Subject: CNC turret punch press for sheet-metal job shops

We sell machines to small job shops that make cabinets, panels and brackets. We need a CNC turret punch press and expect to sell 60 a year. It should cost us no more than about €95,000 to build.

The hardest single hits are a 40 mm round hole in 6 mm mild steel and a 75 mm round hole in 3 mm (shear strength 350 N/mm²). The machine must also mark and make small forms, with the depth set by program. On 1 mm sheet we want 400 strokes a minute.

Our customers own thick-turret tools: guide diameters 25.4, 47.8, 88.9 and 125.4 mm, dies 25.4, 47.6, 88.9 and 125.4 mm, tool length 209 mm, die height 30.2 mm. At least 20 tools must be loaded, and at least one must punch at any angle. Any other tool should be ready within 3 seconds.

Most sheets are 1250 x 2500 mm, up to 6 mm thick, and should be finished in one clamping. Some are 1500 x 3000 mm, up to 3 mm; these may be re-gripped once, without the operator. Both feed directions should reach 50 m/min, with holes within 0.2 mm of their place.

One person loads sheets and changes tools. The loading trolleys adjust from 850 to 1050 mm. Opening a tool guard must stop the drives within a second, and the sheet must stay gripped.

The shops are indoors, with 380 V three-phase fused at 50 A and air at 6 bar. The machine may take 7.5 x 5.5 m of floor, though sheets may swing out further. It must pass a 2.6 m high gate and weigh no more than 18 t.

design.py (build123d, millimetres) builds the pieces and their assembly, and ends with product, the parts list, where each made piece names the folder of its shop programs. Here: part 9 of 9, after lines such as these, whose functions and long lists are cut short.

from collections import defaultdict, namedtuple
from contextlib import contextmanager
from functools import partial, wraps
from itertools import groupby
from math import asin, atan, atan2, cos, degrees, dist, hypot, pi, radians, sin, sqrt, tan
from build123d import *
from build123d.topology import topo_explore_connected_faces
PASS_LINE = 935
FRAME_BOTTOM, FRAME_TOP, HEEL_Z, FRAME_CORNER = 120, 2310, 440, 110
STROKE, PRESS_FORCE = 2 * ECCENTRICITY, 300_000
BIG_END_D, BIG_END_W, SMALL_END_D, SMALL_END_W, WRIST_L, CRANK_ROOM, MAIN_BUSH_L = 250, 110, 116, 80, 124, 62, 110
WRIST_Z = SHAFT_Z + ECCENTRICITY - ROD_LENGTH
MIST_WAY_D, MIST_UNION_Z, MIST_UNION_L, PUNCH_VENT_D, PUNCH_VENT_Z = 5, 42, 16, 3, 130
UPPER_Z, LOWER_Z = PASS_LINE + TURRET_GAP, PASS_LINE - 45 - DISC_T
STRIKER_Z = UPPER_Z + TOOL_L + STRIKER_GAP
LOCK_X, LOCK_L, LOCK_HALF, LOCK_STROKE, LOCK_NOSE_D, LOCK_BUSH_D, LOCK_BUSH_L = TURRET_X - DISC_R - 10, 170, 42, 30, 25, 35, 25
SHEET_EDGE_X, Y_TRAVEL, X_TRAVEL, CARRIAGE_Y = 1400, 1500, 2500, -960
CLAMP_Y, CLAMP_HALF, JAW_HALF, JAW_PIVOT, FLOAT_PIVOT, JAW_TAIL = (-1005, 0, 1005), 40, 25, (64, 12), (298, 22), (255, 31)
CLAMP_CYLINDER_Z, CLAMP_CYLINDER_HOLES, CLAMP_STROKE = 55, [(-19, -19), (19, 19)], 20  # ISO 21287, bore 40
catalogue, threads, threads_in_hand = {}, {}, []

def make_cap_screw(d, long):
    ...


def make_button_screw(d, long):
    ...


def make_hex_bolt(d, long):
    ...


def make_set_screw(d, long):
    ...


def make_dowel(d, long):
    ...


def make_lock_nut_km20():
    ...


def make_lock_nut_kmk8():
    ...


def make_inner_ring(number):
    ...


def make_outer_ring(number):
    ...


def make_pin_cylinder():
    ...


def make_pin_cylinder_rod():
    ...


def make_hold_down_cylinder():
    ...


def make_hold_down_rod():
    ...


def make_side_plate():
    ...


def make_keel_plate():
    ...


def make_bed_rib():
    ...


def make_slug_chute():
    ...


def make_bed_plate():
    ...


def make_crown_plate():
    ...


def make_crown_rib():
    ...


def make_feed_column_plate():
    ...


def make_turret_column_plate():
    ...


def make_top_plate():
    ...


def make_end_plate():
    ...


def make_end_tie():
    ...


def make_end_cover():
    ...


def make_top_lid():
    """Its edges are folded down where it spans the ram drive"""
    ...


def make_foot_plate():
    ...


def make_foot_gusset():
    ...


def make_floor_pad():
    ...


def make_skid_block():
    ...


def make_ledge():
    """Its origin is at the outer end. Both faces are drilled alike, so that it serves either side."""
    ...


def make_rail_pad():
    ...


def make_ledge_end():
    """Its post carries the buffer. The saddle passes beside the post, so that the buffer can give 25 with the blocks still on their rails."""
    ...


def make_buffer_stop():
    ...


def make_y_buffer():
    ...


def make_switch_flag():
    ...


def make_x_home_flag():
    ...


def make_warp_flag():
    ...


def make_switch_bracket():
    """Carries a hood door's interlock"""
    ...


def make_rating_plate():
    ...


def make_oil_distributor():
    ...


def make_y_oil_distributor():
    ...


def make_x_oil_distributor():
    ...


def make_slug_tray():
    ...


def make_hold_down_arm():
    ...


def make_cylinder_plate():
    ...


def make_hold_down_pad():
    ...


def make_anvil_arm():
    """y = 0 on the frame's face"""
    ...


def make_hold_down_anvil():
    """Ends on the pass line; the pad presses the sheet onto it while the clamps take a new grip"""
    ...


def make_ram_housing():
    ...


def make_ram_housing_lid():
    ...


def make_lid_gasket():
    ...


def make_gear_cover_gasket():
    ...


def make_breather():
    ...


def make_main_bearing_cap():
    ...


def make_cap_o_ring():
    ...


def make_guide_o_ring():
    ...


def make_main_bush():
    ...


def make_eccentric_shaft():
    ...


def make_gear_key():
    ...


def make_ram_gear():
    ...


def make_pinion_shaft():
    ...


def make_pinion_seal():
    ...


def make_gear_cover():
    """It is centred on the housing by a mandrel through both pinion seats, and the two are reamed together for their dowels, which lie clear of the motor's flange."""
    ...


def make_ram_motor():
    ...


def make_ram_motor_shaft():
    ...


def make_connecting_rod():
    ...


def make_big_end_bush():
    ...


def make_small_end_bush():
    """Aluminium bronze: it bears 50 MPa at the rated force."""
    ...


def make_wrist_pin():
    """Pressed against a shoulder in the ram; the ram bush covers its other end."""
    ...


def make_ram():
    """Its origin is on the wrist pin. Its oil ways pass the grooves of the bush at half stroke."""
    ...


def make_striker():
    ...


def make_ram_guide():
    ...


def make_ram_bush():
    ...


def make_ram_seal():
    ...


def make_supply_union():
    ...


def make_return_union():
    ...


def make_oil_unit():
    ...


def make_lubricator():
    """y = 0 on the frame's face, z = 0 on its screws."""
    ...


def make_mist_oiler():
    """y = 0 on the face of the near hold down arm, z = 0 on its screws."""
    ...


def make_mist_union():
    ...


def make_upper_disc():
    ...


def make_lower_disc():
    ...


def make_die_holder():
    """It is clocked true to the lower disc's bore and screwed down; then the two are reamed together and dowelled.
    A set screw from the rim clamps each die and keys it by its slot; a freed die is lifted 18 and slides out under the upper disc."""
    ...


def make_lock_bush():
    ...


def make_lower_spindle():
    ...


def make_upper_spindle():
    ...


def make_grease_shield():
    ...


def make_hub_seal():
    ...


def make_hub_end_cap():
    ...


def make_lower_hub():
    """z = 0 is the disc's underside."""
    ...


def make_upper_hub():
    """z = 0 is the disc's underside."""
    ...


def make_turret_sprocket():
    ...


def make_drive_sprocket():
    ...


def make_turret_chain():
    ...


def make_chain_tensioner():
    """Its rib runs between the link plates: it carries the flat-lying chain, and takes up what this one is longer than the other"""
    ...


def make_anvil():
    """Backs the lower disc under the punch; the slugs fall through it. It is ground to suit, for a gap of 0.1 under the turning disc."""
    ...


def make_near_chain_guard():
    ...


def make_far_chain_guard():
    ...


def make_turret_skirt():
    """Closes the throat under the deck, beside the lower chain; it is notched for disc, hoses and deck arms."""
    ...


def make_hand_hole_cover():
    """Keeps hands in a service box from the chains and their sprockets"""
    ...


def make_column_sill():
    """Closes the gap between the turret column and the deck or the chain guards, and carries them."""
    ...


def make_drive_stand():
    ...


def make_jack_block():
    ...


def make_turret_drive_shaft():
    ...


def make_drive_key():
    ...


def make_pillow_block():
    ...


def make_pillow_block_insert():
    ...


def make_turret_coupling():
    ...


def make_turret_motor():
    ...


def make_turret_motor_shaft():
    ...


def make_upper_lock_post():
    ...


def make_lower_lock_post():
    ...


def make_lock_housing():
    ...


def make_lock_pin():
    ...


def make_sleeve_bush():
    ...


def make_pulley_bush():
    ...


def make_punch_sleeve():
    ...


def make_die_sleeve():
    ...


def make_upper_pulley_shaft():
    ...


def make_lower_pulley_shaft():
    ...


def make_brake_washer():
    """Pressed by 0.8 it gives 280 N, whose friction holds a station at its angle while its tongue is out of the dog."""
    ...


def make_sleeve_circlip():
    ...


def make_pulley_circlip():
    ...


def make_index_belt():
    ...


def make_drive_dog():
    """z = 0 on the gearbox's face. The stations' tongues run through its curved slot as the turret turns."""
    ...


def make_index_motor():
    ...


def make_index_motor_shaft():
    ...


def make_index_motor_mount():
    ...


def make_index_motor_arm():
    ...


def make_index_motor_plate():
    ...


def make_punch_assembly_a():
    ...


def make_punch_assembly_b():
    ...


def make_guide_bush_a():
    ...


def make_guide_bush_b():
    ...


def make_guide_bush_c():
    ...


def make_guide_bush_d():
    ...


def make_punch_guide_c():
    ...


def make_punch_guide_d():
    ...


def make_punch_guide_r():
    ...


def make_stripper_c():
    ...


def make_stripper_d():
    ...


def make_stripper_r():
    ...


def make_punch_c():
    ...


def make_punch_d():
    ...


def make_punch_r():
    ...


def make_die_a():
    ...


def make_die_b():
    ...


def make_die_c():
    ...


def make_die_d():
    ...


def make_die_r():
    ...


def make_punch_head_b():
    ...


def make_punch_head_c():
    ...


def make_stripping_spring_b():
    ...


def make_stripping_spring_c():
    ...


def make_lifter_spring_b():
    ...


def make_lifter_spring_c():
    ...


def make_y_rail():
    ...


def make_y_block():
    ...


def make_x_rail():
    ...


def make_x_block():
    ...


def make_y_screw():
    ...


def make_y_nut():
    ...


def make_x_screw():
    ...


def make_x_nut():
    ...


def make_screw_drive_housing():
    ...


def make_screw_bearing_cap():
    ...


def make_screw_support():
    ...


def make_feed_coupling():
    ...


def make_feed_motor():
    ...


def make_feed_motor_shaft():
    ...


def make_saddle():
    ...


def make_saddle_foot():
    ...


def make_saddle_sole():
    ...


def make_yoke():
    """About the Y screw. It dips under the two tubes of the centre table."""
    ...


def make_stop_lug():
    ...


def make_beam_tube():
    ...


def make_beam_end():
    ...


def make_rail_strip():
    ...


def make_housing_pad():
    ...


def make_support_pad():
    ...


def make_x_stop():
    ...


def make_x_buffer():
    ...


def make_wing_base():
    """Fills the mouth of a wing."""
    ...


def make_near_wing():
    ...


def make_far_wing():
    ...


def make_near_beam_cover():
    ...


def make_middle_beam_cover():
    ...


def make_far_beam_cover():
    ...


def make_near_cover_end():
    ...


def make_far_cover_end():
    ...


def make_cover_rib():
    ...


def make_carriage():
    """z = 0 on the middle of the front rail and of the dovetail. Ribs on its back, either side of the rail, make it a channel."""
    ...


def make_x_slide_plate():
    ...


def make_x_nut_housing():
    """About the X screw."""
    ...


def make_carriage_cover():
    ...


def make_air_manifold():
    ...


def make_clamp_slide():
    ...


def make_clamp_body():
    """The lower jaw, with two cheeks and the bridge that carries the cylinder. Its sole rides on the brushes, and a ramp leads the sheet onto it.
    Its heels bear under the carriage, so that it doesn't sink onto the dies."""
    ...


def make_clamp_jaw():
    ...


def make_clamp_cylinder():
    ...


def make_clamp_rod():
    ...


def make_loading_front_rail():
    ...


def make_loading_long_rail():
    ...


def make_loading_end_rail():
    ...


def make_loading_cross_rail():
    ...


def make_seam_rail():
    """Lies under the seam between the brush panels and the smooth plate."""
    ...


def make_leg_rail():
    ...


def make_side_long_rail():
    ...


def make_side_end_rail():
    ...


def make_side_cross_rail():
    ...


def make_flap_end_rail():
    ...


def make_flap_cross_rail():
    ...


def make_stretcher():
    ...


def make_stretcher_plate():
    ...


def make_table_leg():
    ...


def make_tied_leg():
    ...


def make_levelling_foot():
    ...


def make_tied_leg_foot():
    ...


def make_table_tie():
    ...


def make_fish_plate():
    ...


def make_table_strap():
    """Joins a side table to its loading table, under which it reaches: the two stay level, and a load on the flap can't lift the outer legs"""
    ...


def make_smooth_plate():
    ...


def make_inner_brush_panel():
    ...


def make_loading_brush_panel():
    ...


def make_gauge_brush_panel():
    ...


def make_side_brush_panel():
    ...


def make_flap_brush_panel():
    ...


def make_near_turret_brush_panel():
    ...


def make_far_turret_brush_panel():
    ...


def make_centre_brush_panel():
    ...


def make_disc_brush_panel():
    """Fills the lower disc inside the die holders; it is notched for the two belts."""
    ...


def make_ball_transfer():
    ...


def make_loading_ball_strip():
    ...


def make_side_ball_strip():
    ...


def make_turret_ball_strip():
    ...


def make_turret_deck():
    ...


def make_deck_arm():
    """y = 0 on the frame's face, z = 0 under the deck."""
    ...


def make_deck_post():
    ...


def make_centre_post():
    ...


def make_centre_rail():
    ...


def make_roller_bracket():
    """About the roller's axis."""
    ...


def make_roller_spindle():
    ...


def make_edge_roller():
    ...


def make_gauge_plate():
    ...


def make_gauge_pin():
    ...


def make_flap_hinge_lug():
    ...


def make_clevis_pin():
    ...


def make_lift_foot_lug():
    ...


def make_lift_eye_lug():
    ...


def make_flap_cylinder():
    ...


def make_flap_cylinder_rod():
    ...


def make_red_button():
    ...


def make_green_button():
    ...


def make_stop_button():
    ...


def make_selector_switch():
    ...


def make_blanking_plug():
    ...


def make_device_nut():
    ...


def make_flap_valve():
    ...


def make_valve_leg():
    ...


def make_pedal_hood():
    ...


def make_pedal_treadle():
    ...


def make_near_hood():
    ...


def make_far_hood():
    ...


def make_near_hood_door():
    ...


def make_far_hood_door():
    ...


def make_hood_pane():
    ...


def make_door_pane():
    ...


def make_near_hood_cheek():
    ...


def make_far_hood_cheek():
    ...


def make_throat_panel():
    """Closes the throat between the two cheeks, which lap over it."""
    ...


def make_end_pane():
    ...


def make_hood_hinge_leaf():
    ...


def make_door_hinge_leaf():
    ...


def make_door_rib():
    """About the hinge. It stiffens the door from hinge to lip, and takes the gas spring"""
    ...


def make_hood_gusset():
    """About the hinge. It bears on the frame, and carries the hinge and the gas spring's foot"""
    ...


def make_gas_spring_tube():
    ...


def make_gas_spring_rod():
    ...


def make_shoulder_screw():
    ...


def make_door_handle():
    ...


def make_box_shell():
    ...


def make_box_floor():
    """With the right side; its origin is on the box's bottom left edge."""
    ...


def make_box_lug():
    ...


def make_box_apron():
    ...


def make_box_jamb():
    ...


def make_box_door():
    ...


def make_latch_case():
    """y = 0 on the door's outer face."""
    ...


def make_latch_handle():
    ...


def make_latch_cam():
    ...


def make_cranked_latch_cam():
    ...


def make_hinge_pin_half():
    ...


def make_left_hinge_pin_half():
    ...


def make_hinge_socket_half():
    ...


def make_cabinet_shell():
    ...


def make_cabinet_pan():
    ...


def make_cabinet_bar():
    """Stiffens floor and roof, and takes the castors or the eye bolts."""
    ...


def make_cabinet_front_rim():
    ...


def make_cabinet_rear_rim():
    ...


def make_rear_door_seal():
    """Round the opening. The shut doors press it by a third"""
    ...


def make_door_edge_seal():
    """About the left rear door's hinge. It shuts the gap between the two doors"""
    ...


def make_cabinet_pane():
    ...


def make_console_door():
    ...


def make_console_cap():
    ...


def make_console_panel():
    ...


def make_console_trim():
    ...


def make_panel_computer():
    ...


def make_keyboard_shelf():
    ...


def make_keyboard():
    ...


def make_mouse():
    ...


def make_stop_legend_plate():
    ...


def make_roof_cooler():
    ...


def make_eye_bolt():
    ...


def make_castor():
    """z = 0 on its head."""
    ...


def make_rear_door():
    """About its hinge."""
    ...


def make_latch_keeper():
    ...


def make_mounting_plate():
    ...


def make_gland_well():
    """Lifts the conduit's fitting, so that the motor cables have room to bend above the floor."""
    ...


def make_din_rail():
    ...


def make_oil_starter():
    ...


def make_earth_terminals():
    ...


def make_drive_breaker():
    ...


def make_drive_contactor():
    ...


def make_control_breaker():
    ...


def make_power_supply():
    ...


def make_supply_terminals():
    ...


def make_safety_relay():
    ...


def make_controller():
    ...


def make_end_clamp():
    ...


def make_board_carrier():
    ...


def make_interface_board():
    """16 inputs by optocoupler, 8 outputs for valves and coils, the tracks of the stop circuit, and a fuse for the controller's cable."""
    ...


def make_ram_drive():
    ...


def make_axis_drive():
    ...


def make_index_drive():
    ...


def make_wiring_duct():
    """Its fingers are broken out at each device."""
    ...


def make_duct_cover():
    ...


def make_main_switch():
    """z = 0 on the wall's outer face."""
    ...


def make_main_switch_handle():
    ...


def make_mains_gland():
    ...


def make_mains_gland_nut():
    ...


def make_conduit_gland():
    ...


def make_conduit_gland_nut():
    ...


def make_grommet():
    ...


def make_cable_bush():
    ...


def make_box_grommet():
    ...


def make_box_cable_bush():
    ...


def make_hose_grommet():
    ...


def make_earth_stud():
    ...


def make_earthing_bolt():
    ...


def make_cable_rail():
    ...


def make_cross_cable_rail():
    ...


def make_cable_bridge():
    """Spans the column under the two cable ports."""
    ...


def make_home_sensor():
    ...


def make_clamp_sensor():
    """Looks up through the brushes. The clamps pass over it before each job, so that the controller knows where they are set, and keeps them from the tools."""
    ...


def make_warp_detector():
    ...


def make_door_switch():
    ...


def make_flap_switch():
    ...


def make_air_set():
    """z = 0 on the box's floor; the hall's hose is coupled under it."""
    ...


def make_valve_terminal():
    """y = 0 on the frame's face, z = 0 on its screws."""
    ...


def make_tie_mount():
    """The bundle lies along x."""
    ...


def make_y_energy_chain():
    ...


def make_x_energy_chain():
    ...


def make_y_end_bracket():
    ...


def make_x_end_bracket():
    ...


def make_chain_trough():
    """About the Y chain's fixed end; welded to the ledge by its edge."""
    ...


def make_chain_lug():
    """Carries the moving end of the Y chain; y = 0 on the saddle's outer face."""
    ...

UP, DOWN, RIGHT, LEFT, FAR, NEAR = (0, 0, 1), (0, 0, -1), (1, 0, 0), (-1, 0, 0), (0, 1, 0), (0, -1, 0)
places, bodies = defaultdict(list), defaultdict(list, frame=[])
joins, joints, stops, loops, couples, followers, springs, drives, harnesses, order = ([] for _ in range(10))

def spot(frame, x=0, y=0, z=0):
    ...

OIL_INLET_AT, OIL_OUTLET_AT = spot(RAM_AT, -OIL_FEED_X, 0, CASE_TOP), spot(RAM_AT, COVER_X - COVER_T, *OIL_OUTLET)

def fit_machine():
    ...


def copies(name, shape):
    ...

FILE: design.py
def parts_list():
    """Bought units list their tapped holes, and so do made pieces that screw onto one another."""
    return {name: {**entry, **({"threads": threads[name]} if threads.get(name) and ("bought" in entry or "threads" in entry) else {})} for name, entry in catalogue.items()}


CLAMPS, CLAMP_RODS = ([f"{name} {k + 1}" for k in range(len(CLAMP_Y))] for name in ("clamp", "clamp rod"))
LOCK_PINS, INDEX_AXES = ["upper pin", "lower pin"], ["upper index", "lower index"]
each = dict.fromkeys


def hit(number):
    return [{"move": {"crank": 360 * number - back}, "seconds": 0.15} for back in (180, 0)]


def from_the_frame_out(on="frame"):
    return [entry for first in joints if first["on"] == on for entry in (first, *from_the_frame_out(first["moves"]))]


if __name__ == "__main__":
    fit_machine()
    assembly = Compound(children=[
        *copies("Floor pad", make_floor_pad()),  # Floor pad
        *copies("Side plate", make_side_plate()),  # Side plate
        *copies("Keel plate", make_keel_plate()),  # Keel plate
        *copies("Bed plate", make_bed_plate()),  # Bed plate
        *copies("Bed rib", make_bed_rib()),  # Bed rib
        *copies("Crown plate", make_crown_plate()),  # Crown plate
        *copies("Crown rib", make_crown_rib()),  # Crown rib
        *copies("Feed column plate", make_feed_column_plate()),  # Feed column plate
        *copies("Turret column plate", make_turret_column_plate()),  # Turret column plate
        *copies("Top plate", make_top_plate()),  # Top plate
        *copies("Slug chute", make_slug_chute()),  # Slug chute
        *copies("End plate", make_end_plate()),  # End plate
        *copies("End tie", make_end_tie()),  # End tie
        *copies("Foot plate", make_foot_plate()),  # Foot plate
        *copies("Foot gusset", make_foot_gusset()),  # Foot gusset
        *copies("Skid block", make_skid_block()),  # Skid block
        *copies("Ledge", make_ledge()),  # Ledge
        *copies("Rail pad", make_rail_pad()),  # Rail pad
        *copies("Ledge end", make_ledge_end()),  # Ledge end
        *copies("Buffer stop", make_buffer_stop()),  # Buffer stop
        *copies("Fish plate", make_fish_plate()),  # Fish plate
        *copies("Deck arm", make_deck_arm()),  # Deck arm
        *copies("Deck post", make_deck_post()),  # Deck post
        *copies("Column sill", make_column_sill()),  # Column sill
        *copies("Centre post", make_centre_post()),  # Centre post
        *copies("Hold down arm", make_hold_down_arm()),  # Hold down arm
        *copies("Cylinder plate", make_cylinder_plate()),  # Cylinder plate
        *copies("Anvil arm", make_anvil_arm()),  # Anvil arm
        *copies("Switch flag", make_switch_flag()),  # Switch flag
        *copies("Switch bracket", make_switch_bracket()),  # Switch bracket
        *copies("Cable rail", make_cable_rail()),  # Cable rail
        *copies("Chain trough", make_chain_trough()),  # Chain trough
        *copies("Cable bridge", make_cable_bridge()),  # Cable bridge
        *copies("Cross cable rail", make_cross_cable_rail()),  # Cross cable rail
        *copies("Earth stud", make_earth_stud()),  # Earth stud
        *copies("Lower lock post", make_lower_lock_post()),  # Lower lock post
        *copies("Upper lock post", make_upper_lock_post()),  # Upper lock post
        *copies("Index motor arm", make_index_motor_arm()),  # Index motor arm
        *copies("Index motor plate", make_index_motor_plate()),  # Index motor plate
        *copies("Jack block", make_jack_block()),  # Jack block
        *copies("Rating plate", make_rating_plate()),  # Rating plate
        *copies("Oil distributor", make_oil_distributor()),  # Oil distributor
        *copies("Y rail", make_y_rail()),  # Y rail
        *copies("Y block", make_y_block()),  # Y block
        *copies("Yoke", make_yoke()),  # Yoke
        *copies("Y oil distributor", make_y_oil_distributor()),  # Y oil distributor
        *copies("Saddle", make_saddle()),  # Saddle
        *copies("Saddle foot", make_saddle_foot()),  # Saddle foot
        *copies("Stop lug", make_stop_lug()),  # Stop lug
        *copies("Saddle sole", make_saddle_sole()),  # Saddle sole
        *copies("Chain lug", make_chain_lug()),  # Chain lug
        *copies("Y nut", make_y_nut()),  # Y nut
        *copies("Y screw", make_y_screw()),  # Y screw
        *copies("Screw bearing cap", make_screw_bearing_cap()),  # Screw bearing cap
        *copies("Lock nut KMK8", make_lock_nut_kmk8()),  # Lock nut KMK8
        *copies("Screw drive housing", make_screw_drive_housing()),  # Screw drive housing
        *copies("Screw support", make_screw_support()),  # Screw support
        *copies("Feed coupling", make_feed_coupling()),  # Feed coupling
        *copies("Feed motor", make_feed_motor()),  # Feed motor
        *copies("Feed motor shaft", make_feed_motor_shaft()),  # Feed motor shaft
        *copies("Y energy chain", make_y_energy_chain()),  # Y energy chain
        *copies("Y end bracket", make_y_end_bracket()),  # Y end bracket
        *copies("Y buffer", make_y_buffer()),  # Y buffer
        *copies("Ram guide", make_ram_guide()),  # Ram guide
        *copies("Ram bush", make_ram_bush()),  # Ram bush
        *copies("Guide O-ring", make_guide_o_ring()),  # Guide O-ring
        *copies("Ram housing", make_ram_housing()),  # Ram housing
        *copies("Main bush", make_main_bush()),  # Main bush
        *copies("Connecting rod", make_connecting_rod()),  # Connecting rod
        *copies("Big end bush", make_big_end_bush()),  # Big end bush
        *copies("Small end bush", make_small_end_bush()),  # Small end bush
        *copies("Ram", make_ram()),  # Ram
        *copies("Wrist pin", make_wrist_pin()),  # Wrist pin
        *copies("Eccentric shaft", make_eccentric_shaft()),  # Eccentric shaft
        *copies("Main bearing cap", make_main_bearing_cap()),  # Main bearing cap
        *copies("Cap O-ring", make_cap_o_ring()),  # Cap O-ring
        *copies("Gear key", make_gear_key()),  # Gear key
        *copies("Ram gear", make_ram_gear()),  # Ram gear
        *copies("Lock nut KM20", make_lock_nut_km20()),  # Lock nut KM20
        *copies("Pinion shaft", make_pinion_shaft()),  # Pinion shaft
        *copies("Gear cover gasket", make_gear_cover_gasket()),  # Gear cover gasket
        *copies("Gear cover", make_gear_cover()),  # Gear cover
        *copies("Pinion seal", make_pinion_seal()),  # Pinion seal
        *copies("Ram motor", make_ram_motor()),  # Ram motor
        *copies("Ram motor shaft", make_ram_motor_shaft()),  # Ram motor shaft
        *copies("Lid gasket", make_lid_gasket()),  # Lid gasket
        *copies("Ram housing lid", make_ram_housing_lid()),  # Ram housing lid
        *copies("Breather", make_breather()),  # Breather
        *copies("Supply union", make_supply_union()),  # Supply union
        *copies("Return union", make_return_union()),  # Return union
        *copies("Ram seal", make_ram_seal()),  # Ram seal
        *copies("Striker", make_striker()),  # Striker
        *copies("Mist union", make_mist_union()),  # Mist union
        *copies("Anvil", make_anvil()),  # Anvil
        *copies("Index motor mount", make_index_motor_mount()),  # Index motor mount
        *copies("Index motor", make_index_motor()),  # Index motor
        *copies("Index motor shaft", make_index_motor_shaft()),  # Index motor shaft
        *copies("Drive dog", make_drive_dog()),  # Drive dog
        *copies("Lower spindle", make_lower_spindle()),  # Lower spindle
        *copies("Grease shield", make_grease_shield()),  # Grease shield
        *copies("Lower disc", make_lower_disc()),  # Lower disc
        *copies("Lock bush", make_lock_bush()),  # Lock bush
        *copies("Sleeve bush", make_sleeve_bush()),  # Sleeve bush
        *copies("Die sleeve", make_die_sleeve()),  # Die sleeve
        *copies("Sleeve circlip", make_sleeve_circlip()),  # Sleeve circlip
        *copies("Pulley bush", make_pulley_bush()),  # Pulley bush
        *copies("Lower pulley shaft", make_lower_pulley_shaft()),  # Lower pulley shaft
        *copies("Brake washer", make_brake_washer()),  # Brake washer
        *copies("Pulley circlip", make_pulley_circlip()),  # Pulley circlip
        *copies("Index belt", make_index_belt()),  # Index belt
        *copies("Lower hub", make_lower_hub()),  # Lower hub
        *copies("Turret sprocket", make_turret_sprocket()),  # Turret sprocket
        *copies("Die holder", make_die_holder()),  # Die holder
        *copies("Die A", make_die_a()),  # Die A
        *copies("Die B", make_die_b()),  # Die B
        *copies("Die D", make_die_d()),  # Die D
        *copies("Die C", make_die_c()),  # Die C
        *copies("Die R", make_die_r()),  # Die R
        *copies("Disc brush panel", make_disc_brush_panel()),  # Disc brush panel
        *copies("Upper disc", make_upper_disc()),  # Upper disc
        *copies("Punch sleeve", make_punch_sleeve()),  # Punch sleeve
        *copies("Upper pulley shaft", make_upper_pulley_shaft()),  # Upper pulley shaft
        *copies("Upper hub", make_upper_hub()),  # Upper hub
        *copies("Hub seal", make_hub_seal()),  # Hub seal
        *copies("Upper spindle", make_upper_spindle()),  # Upper spindle
        *copies("Hub end cap", make_hub_end_cap()),  # Hub end cap
        *copies("Guide bush A", make_guide_bush_a()),  # Guide bush A
        *copies("Guide bush B", make_guide_bush_b()),  # Guide bush B
        *copies("Guide bush D", make_guide_bush_d()),  # Guide bush D
        *copies("Guide bush C", make_guide_bush_c()),  # Guide bush C
        *copies("Lifter spring B", make_lifter_spring_b()),  # Lifter spring B
        *copies("Punch guide R", make_punch_guide_r()),  # Punch guide R
        *copies("Punch R", make_punch_r()),  # Punch R
        *copies("Stripper R", make_stripper_r()),  # Stripper R
        *copies("Stripping spring B", make_stripping_spring_b()),  # Stripping spring B
        *copies("Punch head B", make_punch_head_b()),  # Punch head B
        *copies("Punch assembly A", make_punch_assembly_a()),  # Punch assembly A
        *copies("Punch assembly B", make_punch_assembly_b()),  # Punch assembly B
        *copies("Lifter spring C", make_lifter_spring_c()),  # Lifter spring C
        *copies("Punch guide D", make_punch_guide_d()),  # Punch guide D
        *copies("Punch D", make_punch_d()),  # Punch D
        *copies("Stripper D", make_stripper_d()),  # Stripper D
        *copies("Stripping spring C", make_stripping_spring_c()),  # Stripping spring C
        *copies("Punch head C", make_punch_head_c()),  # Punch head C
        *copies("Punch guide C", make_punch_guide_c()),  # Punch guide C
        *copies("Punch C", make_punch_c()),  # Punch C
        *copies("Stripper C", make_stripper_c()),  # Stripper C
        *copies("Drive stand", make_drive_stand()),  # Drive stand
        *copies("Turret drive shaft", make_turret_drive_shaft()),  # Turret drive shaft
        *copies("Pillow block", make_pillow_block()),  # Pillow block
        *copies("Pillow block insert", make_pillow_block_insert()),  # Pillow block insert
        *copies("Drive sprocket", make_drive_sprocket()),  # Drive sprocket
        *copies("Drive key", make_drive_key()),  # Drive key
        *copies("Turret coupling", make_turret_coupling()),  # Turret coupling
        *copies("Turret motor", make_turret_motor()),  # Turret motor
        *copies("Turret motor shaft", make_turret_motor_shaft()),  # Turret motor shaft
        *copies("Turret chain", make_turret_chain()),  # Turret chain
        *copies("Chain tensioner", make_chain_tensioner()),  # Chain tensioner
        *copies("Hand hole cover", make_hand_hole_cover()),  # Hand hole cover
        *copies("Near chain guard", make_near_chain_guard()),  # Near chain guard
        *copies("Far chain guard", make_far_chain_guard()),  # Far chain guard
        *copies("Turret skirt", make_turret_skirt()),  # Turret skirt
        *copies("Pin cylinder", make_pin_cylinder()),  # Pin cylinder
        *copies("Pin cylinder rod", make_pin_cylinder_rod()),  # Pin cylinder rod
        *copies("Lock pin", make_lock_pin()),  # Lock pin
        *copies("Lock housing", make_lock_housing()),  # Lock housing
        *copies("Hold down cylinder", make_hold_down_cylinder()),  # Hold down cylinder
        *copies("Hold down rod", make_hold_down_rod()),  # Hold down rod
        *copies("Hold down pad", make_hold_down_pad()),  # Hold down pad
        *copies("Hold down anvil", make_hold_down_anvil()),  # Hold down anvil
        *copies("Turret deck", make_turret_deck()),  # Turret deck
        *copies("Warp flag", make_warp_flag()),  # Warp flag
        *copies("Clamp sensor", make_clamp_sensor()),  # Clamp sensor
        *copies("Warp detector", make_warp_detector()),  # Warp detector
        *copies("Near turret brush panel", make_near_turret_brush_panel()),  # Near turret brush panel
        *copies("Ball transfer", make_ball_transfer()),  # Ball transfer
        *copies("Turret ball strip", make_turret_ball_strip()),  # Turret ball strip
        *copies("Centre rail", make_centre_rail()),  # Centre rail
        *copies("Far turret brush panel", make_far_turret_brush_panel()),  # Far turret brush panel
        *copies("Centre brush panel", make_centre_brush_panel()),  # Centre brush panel
        *copies("Throat panel", make_throat_panel()),  # Throat panel
        *copies("End pane", make_end_pane()),  # End pane
        *copies("Valve terminal", make_valve_terminal()),  # Valve terminal
        *copies("Lubricator", make_lubricator()),  # Lubricator
        *copies("Mist oiler", make_mist_oiler()),  # Mist oiler
        *copies("Home sensor", make_home_sensor()),  # Home sensor
        *copies("Earthing bolt", make_earthing_bolt()),  # Earthing bolt
        *copies("Flap switch", make_flap_switch()),  # Flap switch
        *copies("Cable bush", make_cable_bush()),  # Cable bush
        *copies("Box grommet", make_box_grommet()),  # Box grommet
        *copies("Box cable bush", make_box_cable_bush()),  # Box cable bush
        *copies("Box shell", make_box_shell()),  # Box shell
        *copies("Box floor", make_box_floor()),  # Box floor
        *copies("Box lug", make_box_lug()),  # Box lug
        *copies("Box jamb", make_box_jamb()),  # Box jamb
        *copies("Box apron", make_box_apron()),  # Box apron
        *copies("Hinge pin half", make_hinge_pin_half()),  # Hinge pin half
        *copies("Left hinge pin half", make_left_hinge_pin_half()),  # Left hinge pin half
        *copies("Air set", make_air_set()),  # Air set
        *copies("Conduit gland", make_conduit_gland()),  # Conduit gland
        *copies("Conduit gland nut", make_conduit_gland_nut()),  # Conduit gland nut
        *copies("Box door", make_box_door()),  # Box door
        *copies("Hinge socket half", make_hinge_socket_half()),  # Hinge socket half
        *copies("Latch case", make_latch_case()),  # Latch case
        *copies("Latch handle", make_latch_handle()),  # Latch handle
        *copies("Latch cam", make_latch_cam()),  # Latch cam
        *copies("Near hood", make_near_hood()),  # Near hood
        *copies("Near hood cheek", make_near_hood_cheek()),  # Near hood cheek
        *copies("Door switch", make_door_switch()),  # Door switch
        *copies("Hood pane", make_hood_pane()),  # Hood pane
        *copies("Near hood door", make_near_hood_door()),  # Near hood door
        *copies("Door pane", make_door_pane()),  # Door pane
        *copies("Door handle", make_door_handle()),  # Door handle
        *copies("Door rib", make_door_rib()),  # Door rib
        *copies("Hood gusset", make_hood_gusset()),  # Hood gusset
        *copies("Gas spring tube", make_gas_spring_tube()),  # Gas spring tube
        *copies("Gas spring rod", make_gas_spring_rod()),  # Gas spring rod
        *copies("Shoulder screw", make_shoulder_screw()),  # Shoulder screw
        *copies("Hood hinge leaf", make_hood_hinge_leaf()),  # Hood hinge leaf
        *copies("Door hinge leaf", make_door_hinge_leaf()),  # Door hinge leaf
        *copies("Oil unit", make_oil_unit()),  # Oil unit
        *copies("Far hood", make_far_hood()),  # Far hood
        *copies("Far hood cheek", make_far_hood_cheek()),  # Far hood cheek
        *copies("Far hood door", make_far_hood_door()),  # Far hood door
        *copies("Beam tube", make_beam_tube()),  # Beam tube
        *copies("Beam end", make_beam_end()),  # Beam end
        *copies("Wing base", make_wing_base()),  # Wing base
        *copies("Near wing", make_near_wing()),  # Near wing
        *copies("Far wing", make_far_wing()),  # Far wing
        *copies("Rail strip", make_rail_strip()),  # Rail strip
        *copies("Housing pad", make_housing_pad()),  # Housing pad
        *copies("Support pad", make_support_pad()),  # Support pad
        *copies("X home flag", make_x_home_flag()),  # X home flag
        *copies("X rail", make_x_rail()),  # X rail
        *copies("X block", make_x_block()),  # X block
        *copies("X stop", make_x_stop()),  # X stop
        *copies("X buffer", make_x_buffer()),  # X buffer
        *copies("Carriage", make_carriage()),  # Carriage
        *copies("X slide plate", make_x_slide_plate()),  # X slide plate
        *copies("X oil distributor", make_x_oil_distributor()),  # X oil distributor
        *copies("X nut housing", make_x_nut_housing()),  # X nut housing
        *copies("X nut", make_x_nut()),  # X nut
        *copies("X screw", make_x_screw()),  # X screw
        *copies("Clamp body", make_clamp_body()),  # Clamp body
        *copies("Clamp jaw", make_clamp_jaw()),  # Clamp jaw
        *copies("Clamp cylinder", make_clamp_cylinder()),  # Clamp cylinder
        *copies("Clamp rod", make_clamp_rod()),  # Clamp rod
        *copies("Clamp slide", make_clamp_slide()),  # Clamp slide
        *copies("Carriage cover", make_carriage_cover()),  # Carriage cover
        *copies("Hose grommet", make_hose_grommet()),  # Hose grommet
        *copies("Air manifold", make_air_manifold()),  # Air manifold
        *copies("X energy chain", make_x_energy_chain()),  # X energy chain
        *copies("X end bracket", make_x_end_bracket()),  # X end bracket
        *copies("Slug tray", make_slug_tray()),  # Slug tray
        *copies("Pedal hood", make_pedal_hood()),  # Pedal hood
        *copies("Pedal treadle", make_pedal_treadle()),  # Pedal treadle
        *copies("Table tie", make_table_tie()),  # Table tie
        *copies("Loading front rail", make_loading_front_rail()),  # Loading front rail
        *copies("Loading end rail", make_loading_end_rail()),  # Loading end rail
        *copies("Loading long rail", make_loading_long_rail()),  # Loading long rail
        *copies("Loading cross rail", make_loading_cross_rail()),  # Loading cross rail
        *copies("Seam rail", make_seam_rail()),  # Seam rail
        *copies("Leg rail", make_leg_rail()),  # Leg rail
        *copies("Tied leg", make_tied_leg()),  # Tied leg
        *copies("Tied leg foot", make_tied_leg_foot()),  # Tied leg foot
        *copies("Table strap", make_table_strap()),  # Table strap
        *copies("Table leg", make_table_leg()),  # Table leg
        *copies("Gauge plate", make_gauge_plate()),  # Gauge plate
        *copies("Gauge pin", make_gauge_pin()),  # Gauge pin
        *copies("Red button", make_red_button()),  # Red button
        *copies("Device nut", make_device_nut()),  # Device nut
        *copies("Green button", make_green_button()),  # Green button
        *copies("Stop button", make_stop_button()),  # Stop button
        *copies("Blanking plug", make_blanking_plug()),  # Blanking plug
        *copies("Roller bracket", make_roller_bracket()),  # Roller bracket
        *copies("Roller spindle", make_roller_spindle()),  # Roller spindle
        *copies("Edge roller", make_edge_roller()),  # Edge roller
        *copies("Levelling foot", make_levelling_foot()),  # Levelling foot
        *copies("Loading brush panel", make_loading_brush_panel()),  # Loading brush panel
        *copies("Inner brush panel", make_inner_brush_panel()),  # Inner brush panel
        *copies("Loading ball strip", make_loading_ball_strip()),  # Loading ball strip
        *copies("Gauge brush panel", make_gauge_brush_panel()),  # Gauge brush panel
        *copies("Smooth plate", make_smooth_plate()),  # Smooth plate
        *copies("Side long rail", make_side_long_rail()),  # Side long rail
        *copies("Side end rail", make_side_end_rail()),  # Side end rail
        *copies("Side cross rail", make_side_cross_rail()),  # Side cross rail
        *copies("Valve leg", make_valve_leg()),  # Valve leg
        *copies("Stretcher plate", make_stretcher_plate()),  # Stretcher plate
        *copies("Stretcher", make_stretcher()),  # Stretcher
        *copies("Lift foot lug", make_lift_foot_lug()),  # Lift foot lug
        *copies("Flap hinge lug", make_flap_hinge_lug()),  # Flap hinge lug
        *copies("Flap end rail", make_flap_end_rail()),  # Flap end rail
        *copies("Flap cross rail", make_flap_cross_rail()),  # Flap cross rail
        *copies("Lift eye lug", make_lift_eye_lug()),  # Lift eye lug
        *copies("Clevis pin", make_clevis_pin()),  # Clevis pin
        *copies("Flap cylinder", make_flap_cylinder()),  # Flap cylinder
        *copies("Flap cylinder rod", make_flap_cylinder_rod()),  # Flap cylinder rod
        *copies("Side brush panel", make_side_brush_panel()),  # Side brush panel
        *copies("Flap brush panel", make_flap_brush_panel()),  # Flap brush panel
        *copies("Side ball strip", make_side_ball_strip()),  # Side ball strip
        *copies("Flap valve", make_flap_valve()),  # Flap valve
        *copies("Cabinet pan", make_cabinet_pan()),  # Cabinet pan
        *copies("Cabinet bar", make_cabinet_bar()),  # Cabinet bar
        *copies("Gland well", make_gland_well()),  # Gland well
        *copies("Cabinet shell", make_cabinet_shell()),  # Cabinet shell
        *copies("Mounting plate", make_mounting_plate()),  # Mounting plate
        *copies("Cabinet front rim", make_cabinet_front_rim()),  # Cabinet front rim
        *copies("Cabinet rear rim", make_cabinet_rear_rim()),  # Cabinet rear rim
        *copies("Latch keeper", make_latch_keeper()),  # Latch keeper
        *copies("Castor", make_castor()),  # Castor
        *copies("Eye bolt", make_eye_bolt()),  # Eye bolt
        *copies("Roof cooler", make_roof_cooler()),  # Roof cooler
        *copies("Cabinet pane", make_cabinet_pane()),  # Cabinet pane
        *copies("Stop legend plate", make_stop_legend_plate()),  # Stop legend plate
        *copies("Tie mount", make_tie_mount()),  # Tie mount
        *copies("Ram drive", make_ram_drive()),  # Ram drive
        *copies("Axis drive", make_axis_drive()),  # Axis drive
        *copies("Index drive", make_index_drive()),  # Index drive
        *copies("Wiring duct", make_wiring_duct()),  # Wiring duct
        *copies("DIN rail", make_din_rail()),  # DIN rail
        *copies("Oil starter", make_oil_starter()),  # Oil starter
        *copies("Earth terminals", make_earth_terminals()),  # Earth terminals
        *copies("Drive breaker", make_drive_breaker()),  # Drive breaker
        *copies("Drive contactor", make_drive_contactor()),  # Drive contactor
        *copies("Control breaker", make_control_breaker()),  # Control breaker
        *copies("Power supply", make_power_supply()),  # Power supply
        *copies("Supply terminals", make_supply_terminals()),  # Supply terminals
        *copies("Safety relay", make_safety_relay()),  # Safety relay
        *copies("Controller", make_controller()),  # Controller
        *copies("Board carrier", make_board_carrier()),  # Board carrier
        *copies("End clamp", make_end_clamp()),  # End clamp
        *copies("Interface board", make_interface_board()),  # Interface board
        *copies("Grommet", make_grommet()),  # Grommet
        *copies("Main switch", make_main_switch()),  # Main switch
        *copies("Main switch handle", make_main_switch_handle()),  # Main switch handle
        *copies("Mains gland", make_mains_gland()),  # Mains gland
        *copies("Mains gland nut", make_mains_gland_nut()),  # Mains gland nut
        *copies("Duct cover", make_duct_cover()),  # Duct cover
        *copies("Console door", make_console_door()),  # Console door
        *copies("Console cap", make_console_cap()),  # Console cap
        *copies("Console panel", make_console_panel()),  # Console panel
        *copies("Keyboard shelf", make_keyboard_shelf()),  # Keyboard shelf
        *copies("Console trim", make_console_trim()),  # Console trim
        *copies("Panel computer", make_panel_computer()),  # Panel computer
        *copies("Selector switch", make_selector_switch()),  # Selector switch
        *copies("Keyboard", make_keyboard()),  # Keyboard
        *copies("Mouse", make_mouse()),  # Mouse
        *copies("Rear door seal", make_rear_door_seal()),  # Rear door seal
        *copies("Door edge seal", make_door_edge_seal()),  # Door edge seal
        *copies("Cranked latch cam", make_cranked_latch_cam()),  # Cranked latch cam
        *copies("Rear door", make_rear_door()),  # Rear door
        *copies("Cover rib", make_cover_rib()),  # Cover rib
        *copies("Near beam cover", make_near_beam_cover()),  # Near beam cover
        *copies("Near cover end", make_near_cover_end()),  # Near cover end
        *copies("Far beam cover", make_far_beam_cover()),  # Far beam cover
        *copies("Far cover end", make_far_cover_end()),  # Far cover end
        *copies("Middle beam cover", make_middle_beam_cover()),  # Middle beam cover
        *copies("Top lid", make_top_lid()),  # Top lid
        *copies("End cover", make_end_cover()),  # End cover
        *copies("Bearing 3208 inner", make_inner_ring("3208")),  # Bearing 3208 inner
        *copies("Bearing 3208 outer", make_outer_ring("3208")),  # Bearing 3208 outer
        *copies("Bearing 6018 inner", make_inner_ring("6018")),  # Bearing 6018 inner
        *copies("Bearing 6018 outer", make_outer_ring("6018")),  # Bearing 6018 outer
        *copies("Bearing 6208 inner", make_inner_ring("6208")),  # Bearing 6208 inner
        *copies("Bearing 6208 outer", make_outer_ring("6208")),  # Bearing 6208 outer
        *copies("Bearing 7208 inner", make_inner_ring("7208")),  # Bearing 7208 inner
        *copies("Bearing 7208 outer", make_outer_ring("7208")),  # Bearing 7208 outer
        *copies("Bearing 32020 inner", make_inner_ring("32020")),  # Bearing 32020 inner
        *copies("Bearing 32020 outer", make_outer_ring("32020")),  # Bearing 32020 outer
        *copies("Button screw M5x10", make_button_screw(5, 10)),  # Button screw M5x10
        *copies("Button screw M6x8", make_button_screw(6, 8)),  # Button screw M6x8
        *copies("Button screw M6x12", make_button_screw(6, 12)),  # Button screw M6x12
        *copies("Button screw M6x20", make_button_screw(6, 20)),  # Button screw M6x20
        *copies("Button screw M6x25", make_button_screw(6, 25)),  # Button screw M6x25
        *copies("Button screw M6x35", make_button_screw(6, 35)),  # Button screw M6x35
        *copies("Button screw M8x12", make_button_screw(8, 12)),  # Button screw M8x12
        *copies("Cap screw M5x16", make_cap_screw(5, 16)),  # Cap screw M5x16
        *copies("Cap screw M5x25", make_cap_screw(5, 25)),  # Cap screw M5x25
        *copies("Cap screw M5x60", make_cap_screw(5, 60)),  # Cap screw M5x60
        *copies("Cap screw M8x20", make_cap_screw(8, 20)),  # Cap screw M8x20
        *copies("Cap screw M8x25", make_cap_screw(8, 25)),  # Cap screw M8x25
        *copies("Cap screw M8x30", make_cap_screw(8, 30)),  # Cap screw M8x30
        *copies("Cap screw M10x20", make_cap_screw(10, 20)),  # Cap screw M10x20
        *copies("Cap screw M10x35", make_cap_screw(10, 35)),  # Cap screw M10x35
        *copies("Cap screw M10x40", make_cap_screw(10, 40)),  # Cap screw M10x40
        *copies("Cap screw M10x100", make_cap_screw(10, 100)),  # Cap screw M10x100
        *copies("Cap screw M12x30", make_cap_screw(12, 30)),  # Cap screw M12x30
        *copies("Cap screw M12x45", make_cap_screw(12, 45)),  # Cap screw M12x45
        *copies("Cap screw M12x75", make_cap_screw(12, 75)),  # Cap screw M12x75
        *copies("Cap screw M16x50", make_cap_screw(16, 50)),  # Cap screw M16x50
        *copies("Cap screw M30x110", make_cap_screw(30, 110)),  # Cap screw M30x110
        *copies("Dowel 6x45", make_dowel(6, 45)),  # Dowel 6x45
        *copies("Dowel 8x14", make_dowel(8, 14)),  # Dowel 8x14
        *copies("Dowel 8x80", make_dowel(8, 80)),  # Dowel 8x80
        *copies("Dowel 12x45", make_dowel(12, 45)),  # Dowel 12x45
        *copies("Hex bolt M12x55", make_hex_bolt(12, 55)),  # Hex bolt M12x55
        *copies("Hex bolt M48x200", make_hex_bolt(48, 200)),  # Hex bolt M48x200
        *copies("Set screw M8x8", make_set_screw(8, 8)),  # Set screw M8x8
        *copies("Set screw M8x20", make_set_screw(8, 20)),  # Set screw M8x20
        *copies("Set screw M10x10", make_set_screw(10, 10)),  # Set screw M10x10
    ])

    product = {
        "name": "CNC servo turret punch press",
        "yearly": 60,
        "pieces": parts_list(),
        "bodies": bodies, "joins": joins, "joints": from_the_frame_out(), "stops": stops, "loops": loops, "couples": couples,
        "followers": followers, "springs": springs, "drives": drives, "order": order,
        "tools": [{"on": "Carriage-1", "at": (SHEET_EDGE_X, CARRIAGE_Y, PASS_LINE), "payload_kg": 150}, {"on": "Striker-1", "at": (0, 0, STRIKER_Z), "payload_kg": 0}],
        "beside": ["Slug tray-1"],
        "tolerances": {"together": [["Lower disc", "Die holder"], ["Ram housing", "Gear cover"]]},
        # Supplies: 380 V 3L + N + PE, 28 A, by the mains cable to the main switch; 230 V 2 A behind the control breaker; 24 V 8 A from the power supply; air at 6 bar into the air set.
        # Cabinet wiring: breaker and contactor feed the ram drive, whose 540 V link feeds the axis and index drives; roof cooler 230 V; controller, panel computer and interface board 24 V.
        # The three stop buttons, the two door switches and the two flap switches lie in series, in two channels, on the safety relay, which takes the torque off all drives and drops the contactor.
        # It also cuts +24V_SAFE, which feeds the valve coils and holds the dump valve: pins, gauge pin and mist are vented; clamps and flaps take their air ahead of it and keep their hold.
        # So do the hold downs: without current both coils of their valve drop, and its closed centre shuts their air in. The controller keeps their signal until the clamps have closed.
        # It closes again only by the console's green reset button, which lies in series with the contactor's mirror contact. The table's green button starts the work.
        # Motor cables: ram motor 20 kW with its 24 V brake from the ram drive; Y, X and turret motors 4.4 kW from the axis drive; index motors 400 W from the index drive; each with its encoder pair.
        # With them: oil unit 380 V 180 W from the oil starter; lubricator 24 V 25 W, the oil switches and the valve terminal from the interface board; the frame's earth.
        # Hood lines and table lines, from the valve terminal: hoses and reed switches of lock pins, hold downs and gauge pin; Y home sensor, pressure switch, pedal and table buttons.
        # Each lock pin has a reed switch at both ends: the ram strikes only with PINS_IN, the turret turns only with PINS_OUT. Turret and index axes keep their places by absolute encoders.
        # The clamp sensor in the deck (CLAMP_SEEN) gives the controller the places of the clamps, and so their dead zones.
        # The X home sensor's lead runs through the Y chain. The two warp detectors look across the sheet ahead of the turret; either one stops the feeds by the input WARP.
        # The mist valve blows through the mist oiler and the striker into the punch that is struck.
        # The lubricator feeds the two distributors on the ledge (Y screw bearings), the first of these that on the yoke (Y blocks and nut, X screw bearings), and this that on the carriage (X blocks and nut).
        # The clamps close by air and open by their springs; while they take a new grip, the hold downs press the sheet onto their anvils.
        # Each flap's cylinders take their air from its hand valve.
        "harnesses": harnesses,
        "show": [
            {"move": {**each(CLAMPS, 0), **each(CLAMP_RODS, CLAMP_STROKE), "gauge pin": LOCK_STROKE, "pedal": 8}, "seconds": 0.3},
            {"move": {**each(CLAMPS + CLAMP_RODS, 0), "gauge pin": 0, "pedal": 0, **each(LOCK_PINS, -LOCK_STROKE)}, "seconds": 0.3},
            {"move": {"turret": 360, "y axis": -800, "x axis": 700}, "seconds": 2},
            {"move": each(LOCK_PINS, 0), "seconds": 0.15},
            *hit(1),
            {"move": {"x axis": 1300, **each(INDEX_AXES, 90)}, "seconds": 0.6},
            *hit(2),
            {"move": {"x axis": 1700, "y axis": -1250, **each(INDEX_AXES, 0)}, "seconds": 0.5},
            *hit(3),
            {"move": {"x axis": 0, "y axis": 0}, "seconds": 1.6},
        ],

        "spec": {
            "grams": 16_000_000,
            "size": [6660, 4880, FRAME_TOP], "volts": 380, "watts": 20000,
            "work": [{"drive": "y axis", "by": "motor", "out": "y axis", "travel": Y_TRAVEL, "newtons": 2000, "rated": 3170},
                     {"drive": "x axis", "by": "motor", "out": "x axis", "travel": X_TRAVEL, "newtons": 2000, "rated": 3170}],
            "loads": [{"on": "Striker-1", "newtons": PRESS_FORCE, "way": UP, "at": (0, 0, STRIKER_Z)},
                      {"on": "Anvil-1", "newtons": PRESS_FORCE, "way": DOWN, "at": (0, 0, LOWER_Z)}],
            "flows": [{"of": "oil", "bar": 3, "in": spot(Pos(*OIL_INLET_AT), z=-10), "out": (0, 0, WRIST_Z + SMALL_END_D / 2), "bore": 4},
                      {"of": "air", "bar": 6, "in": (0, -10, STRIKER_Z + MIST_UNION_Z), "out": (0, 0, STRIKER_Z + 5), "bore": 4}],
            "mates": [["Die A-1", "turret die A"], ["Die B-1", "turret die B"], ["Die C-1", "turret die C"], ["Die D-1", "turret die D"],
                      ["Rail pad-1", "rail bed 35"], ["Rail strip-1", "rail bed 30"], ["Saddle foot-1", "flange block 35 table"], ["X slide plate-1", "square block 30 table"],
                      ["Screw drive housing-1", "servo 180 input"], ["Index motor mount-1", "planetary 60 mount"], ["Screw support-1", "housing seat 6208"],
                      ["Drive stand-1", "UCP 208 frame"], ["Cylinder plate-1", "ISO mounting 50"], ["Console panel-1", "22 hole"]],
        },
    }
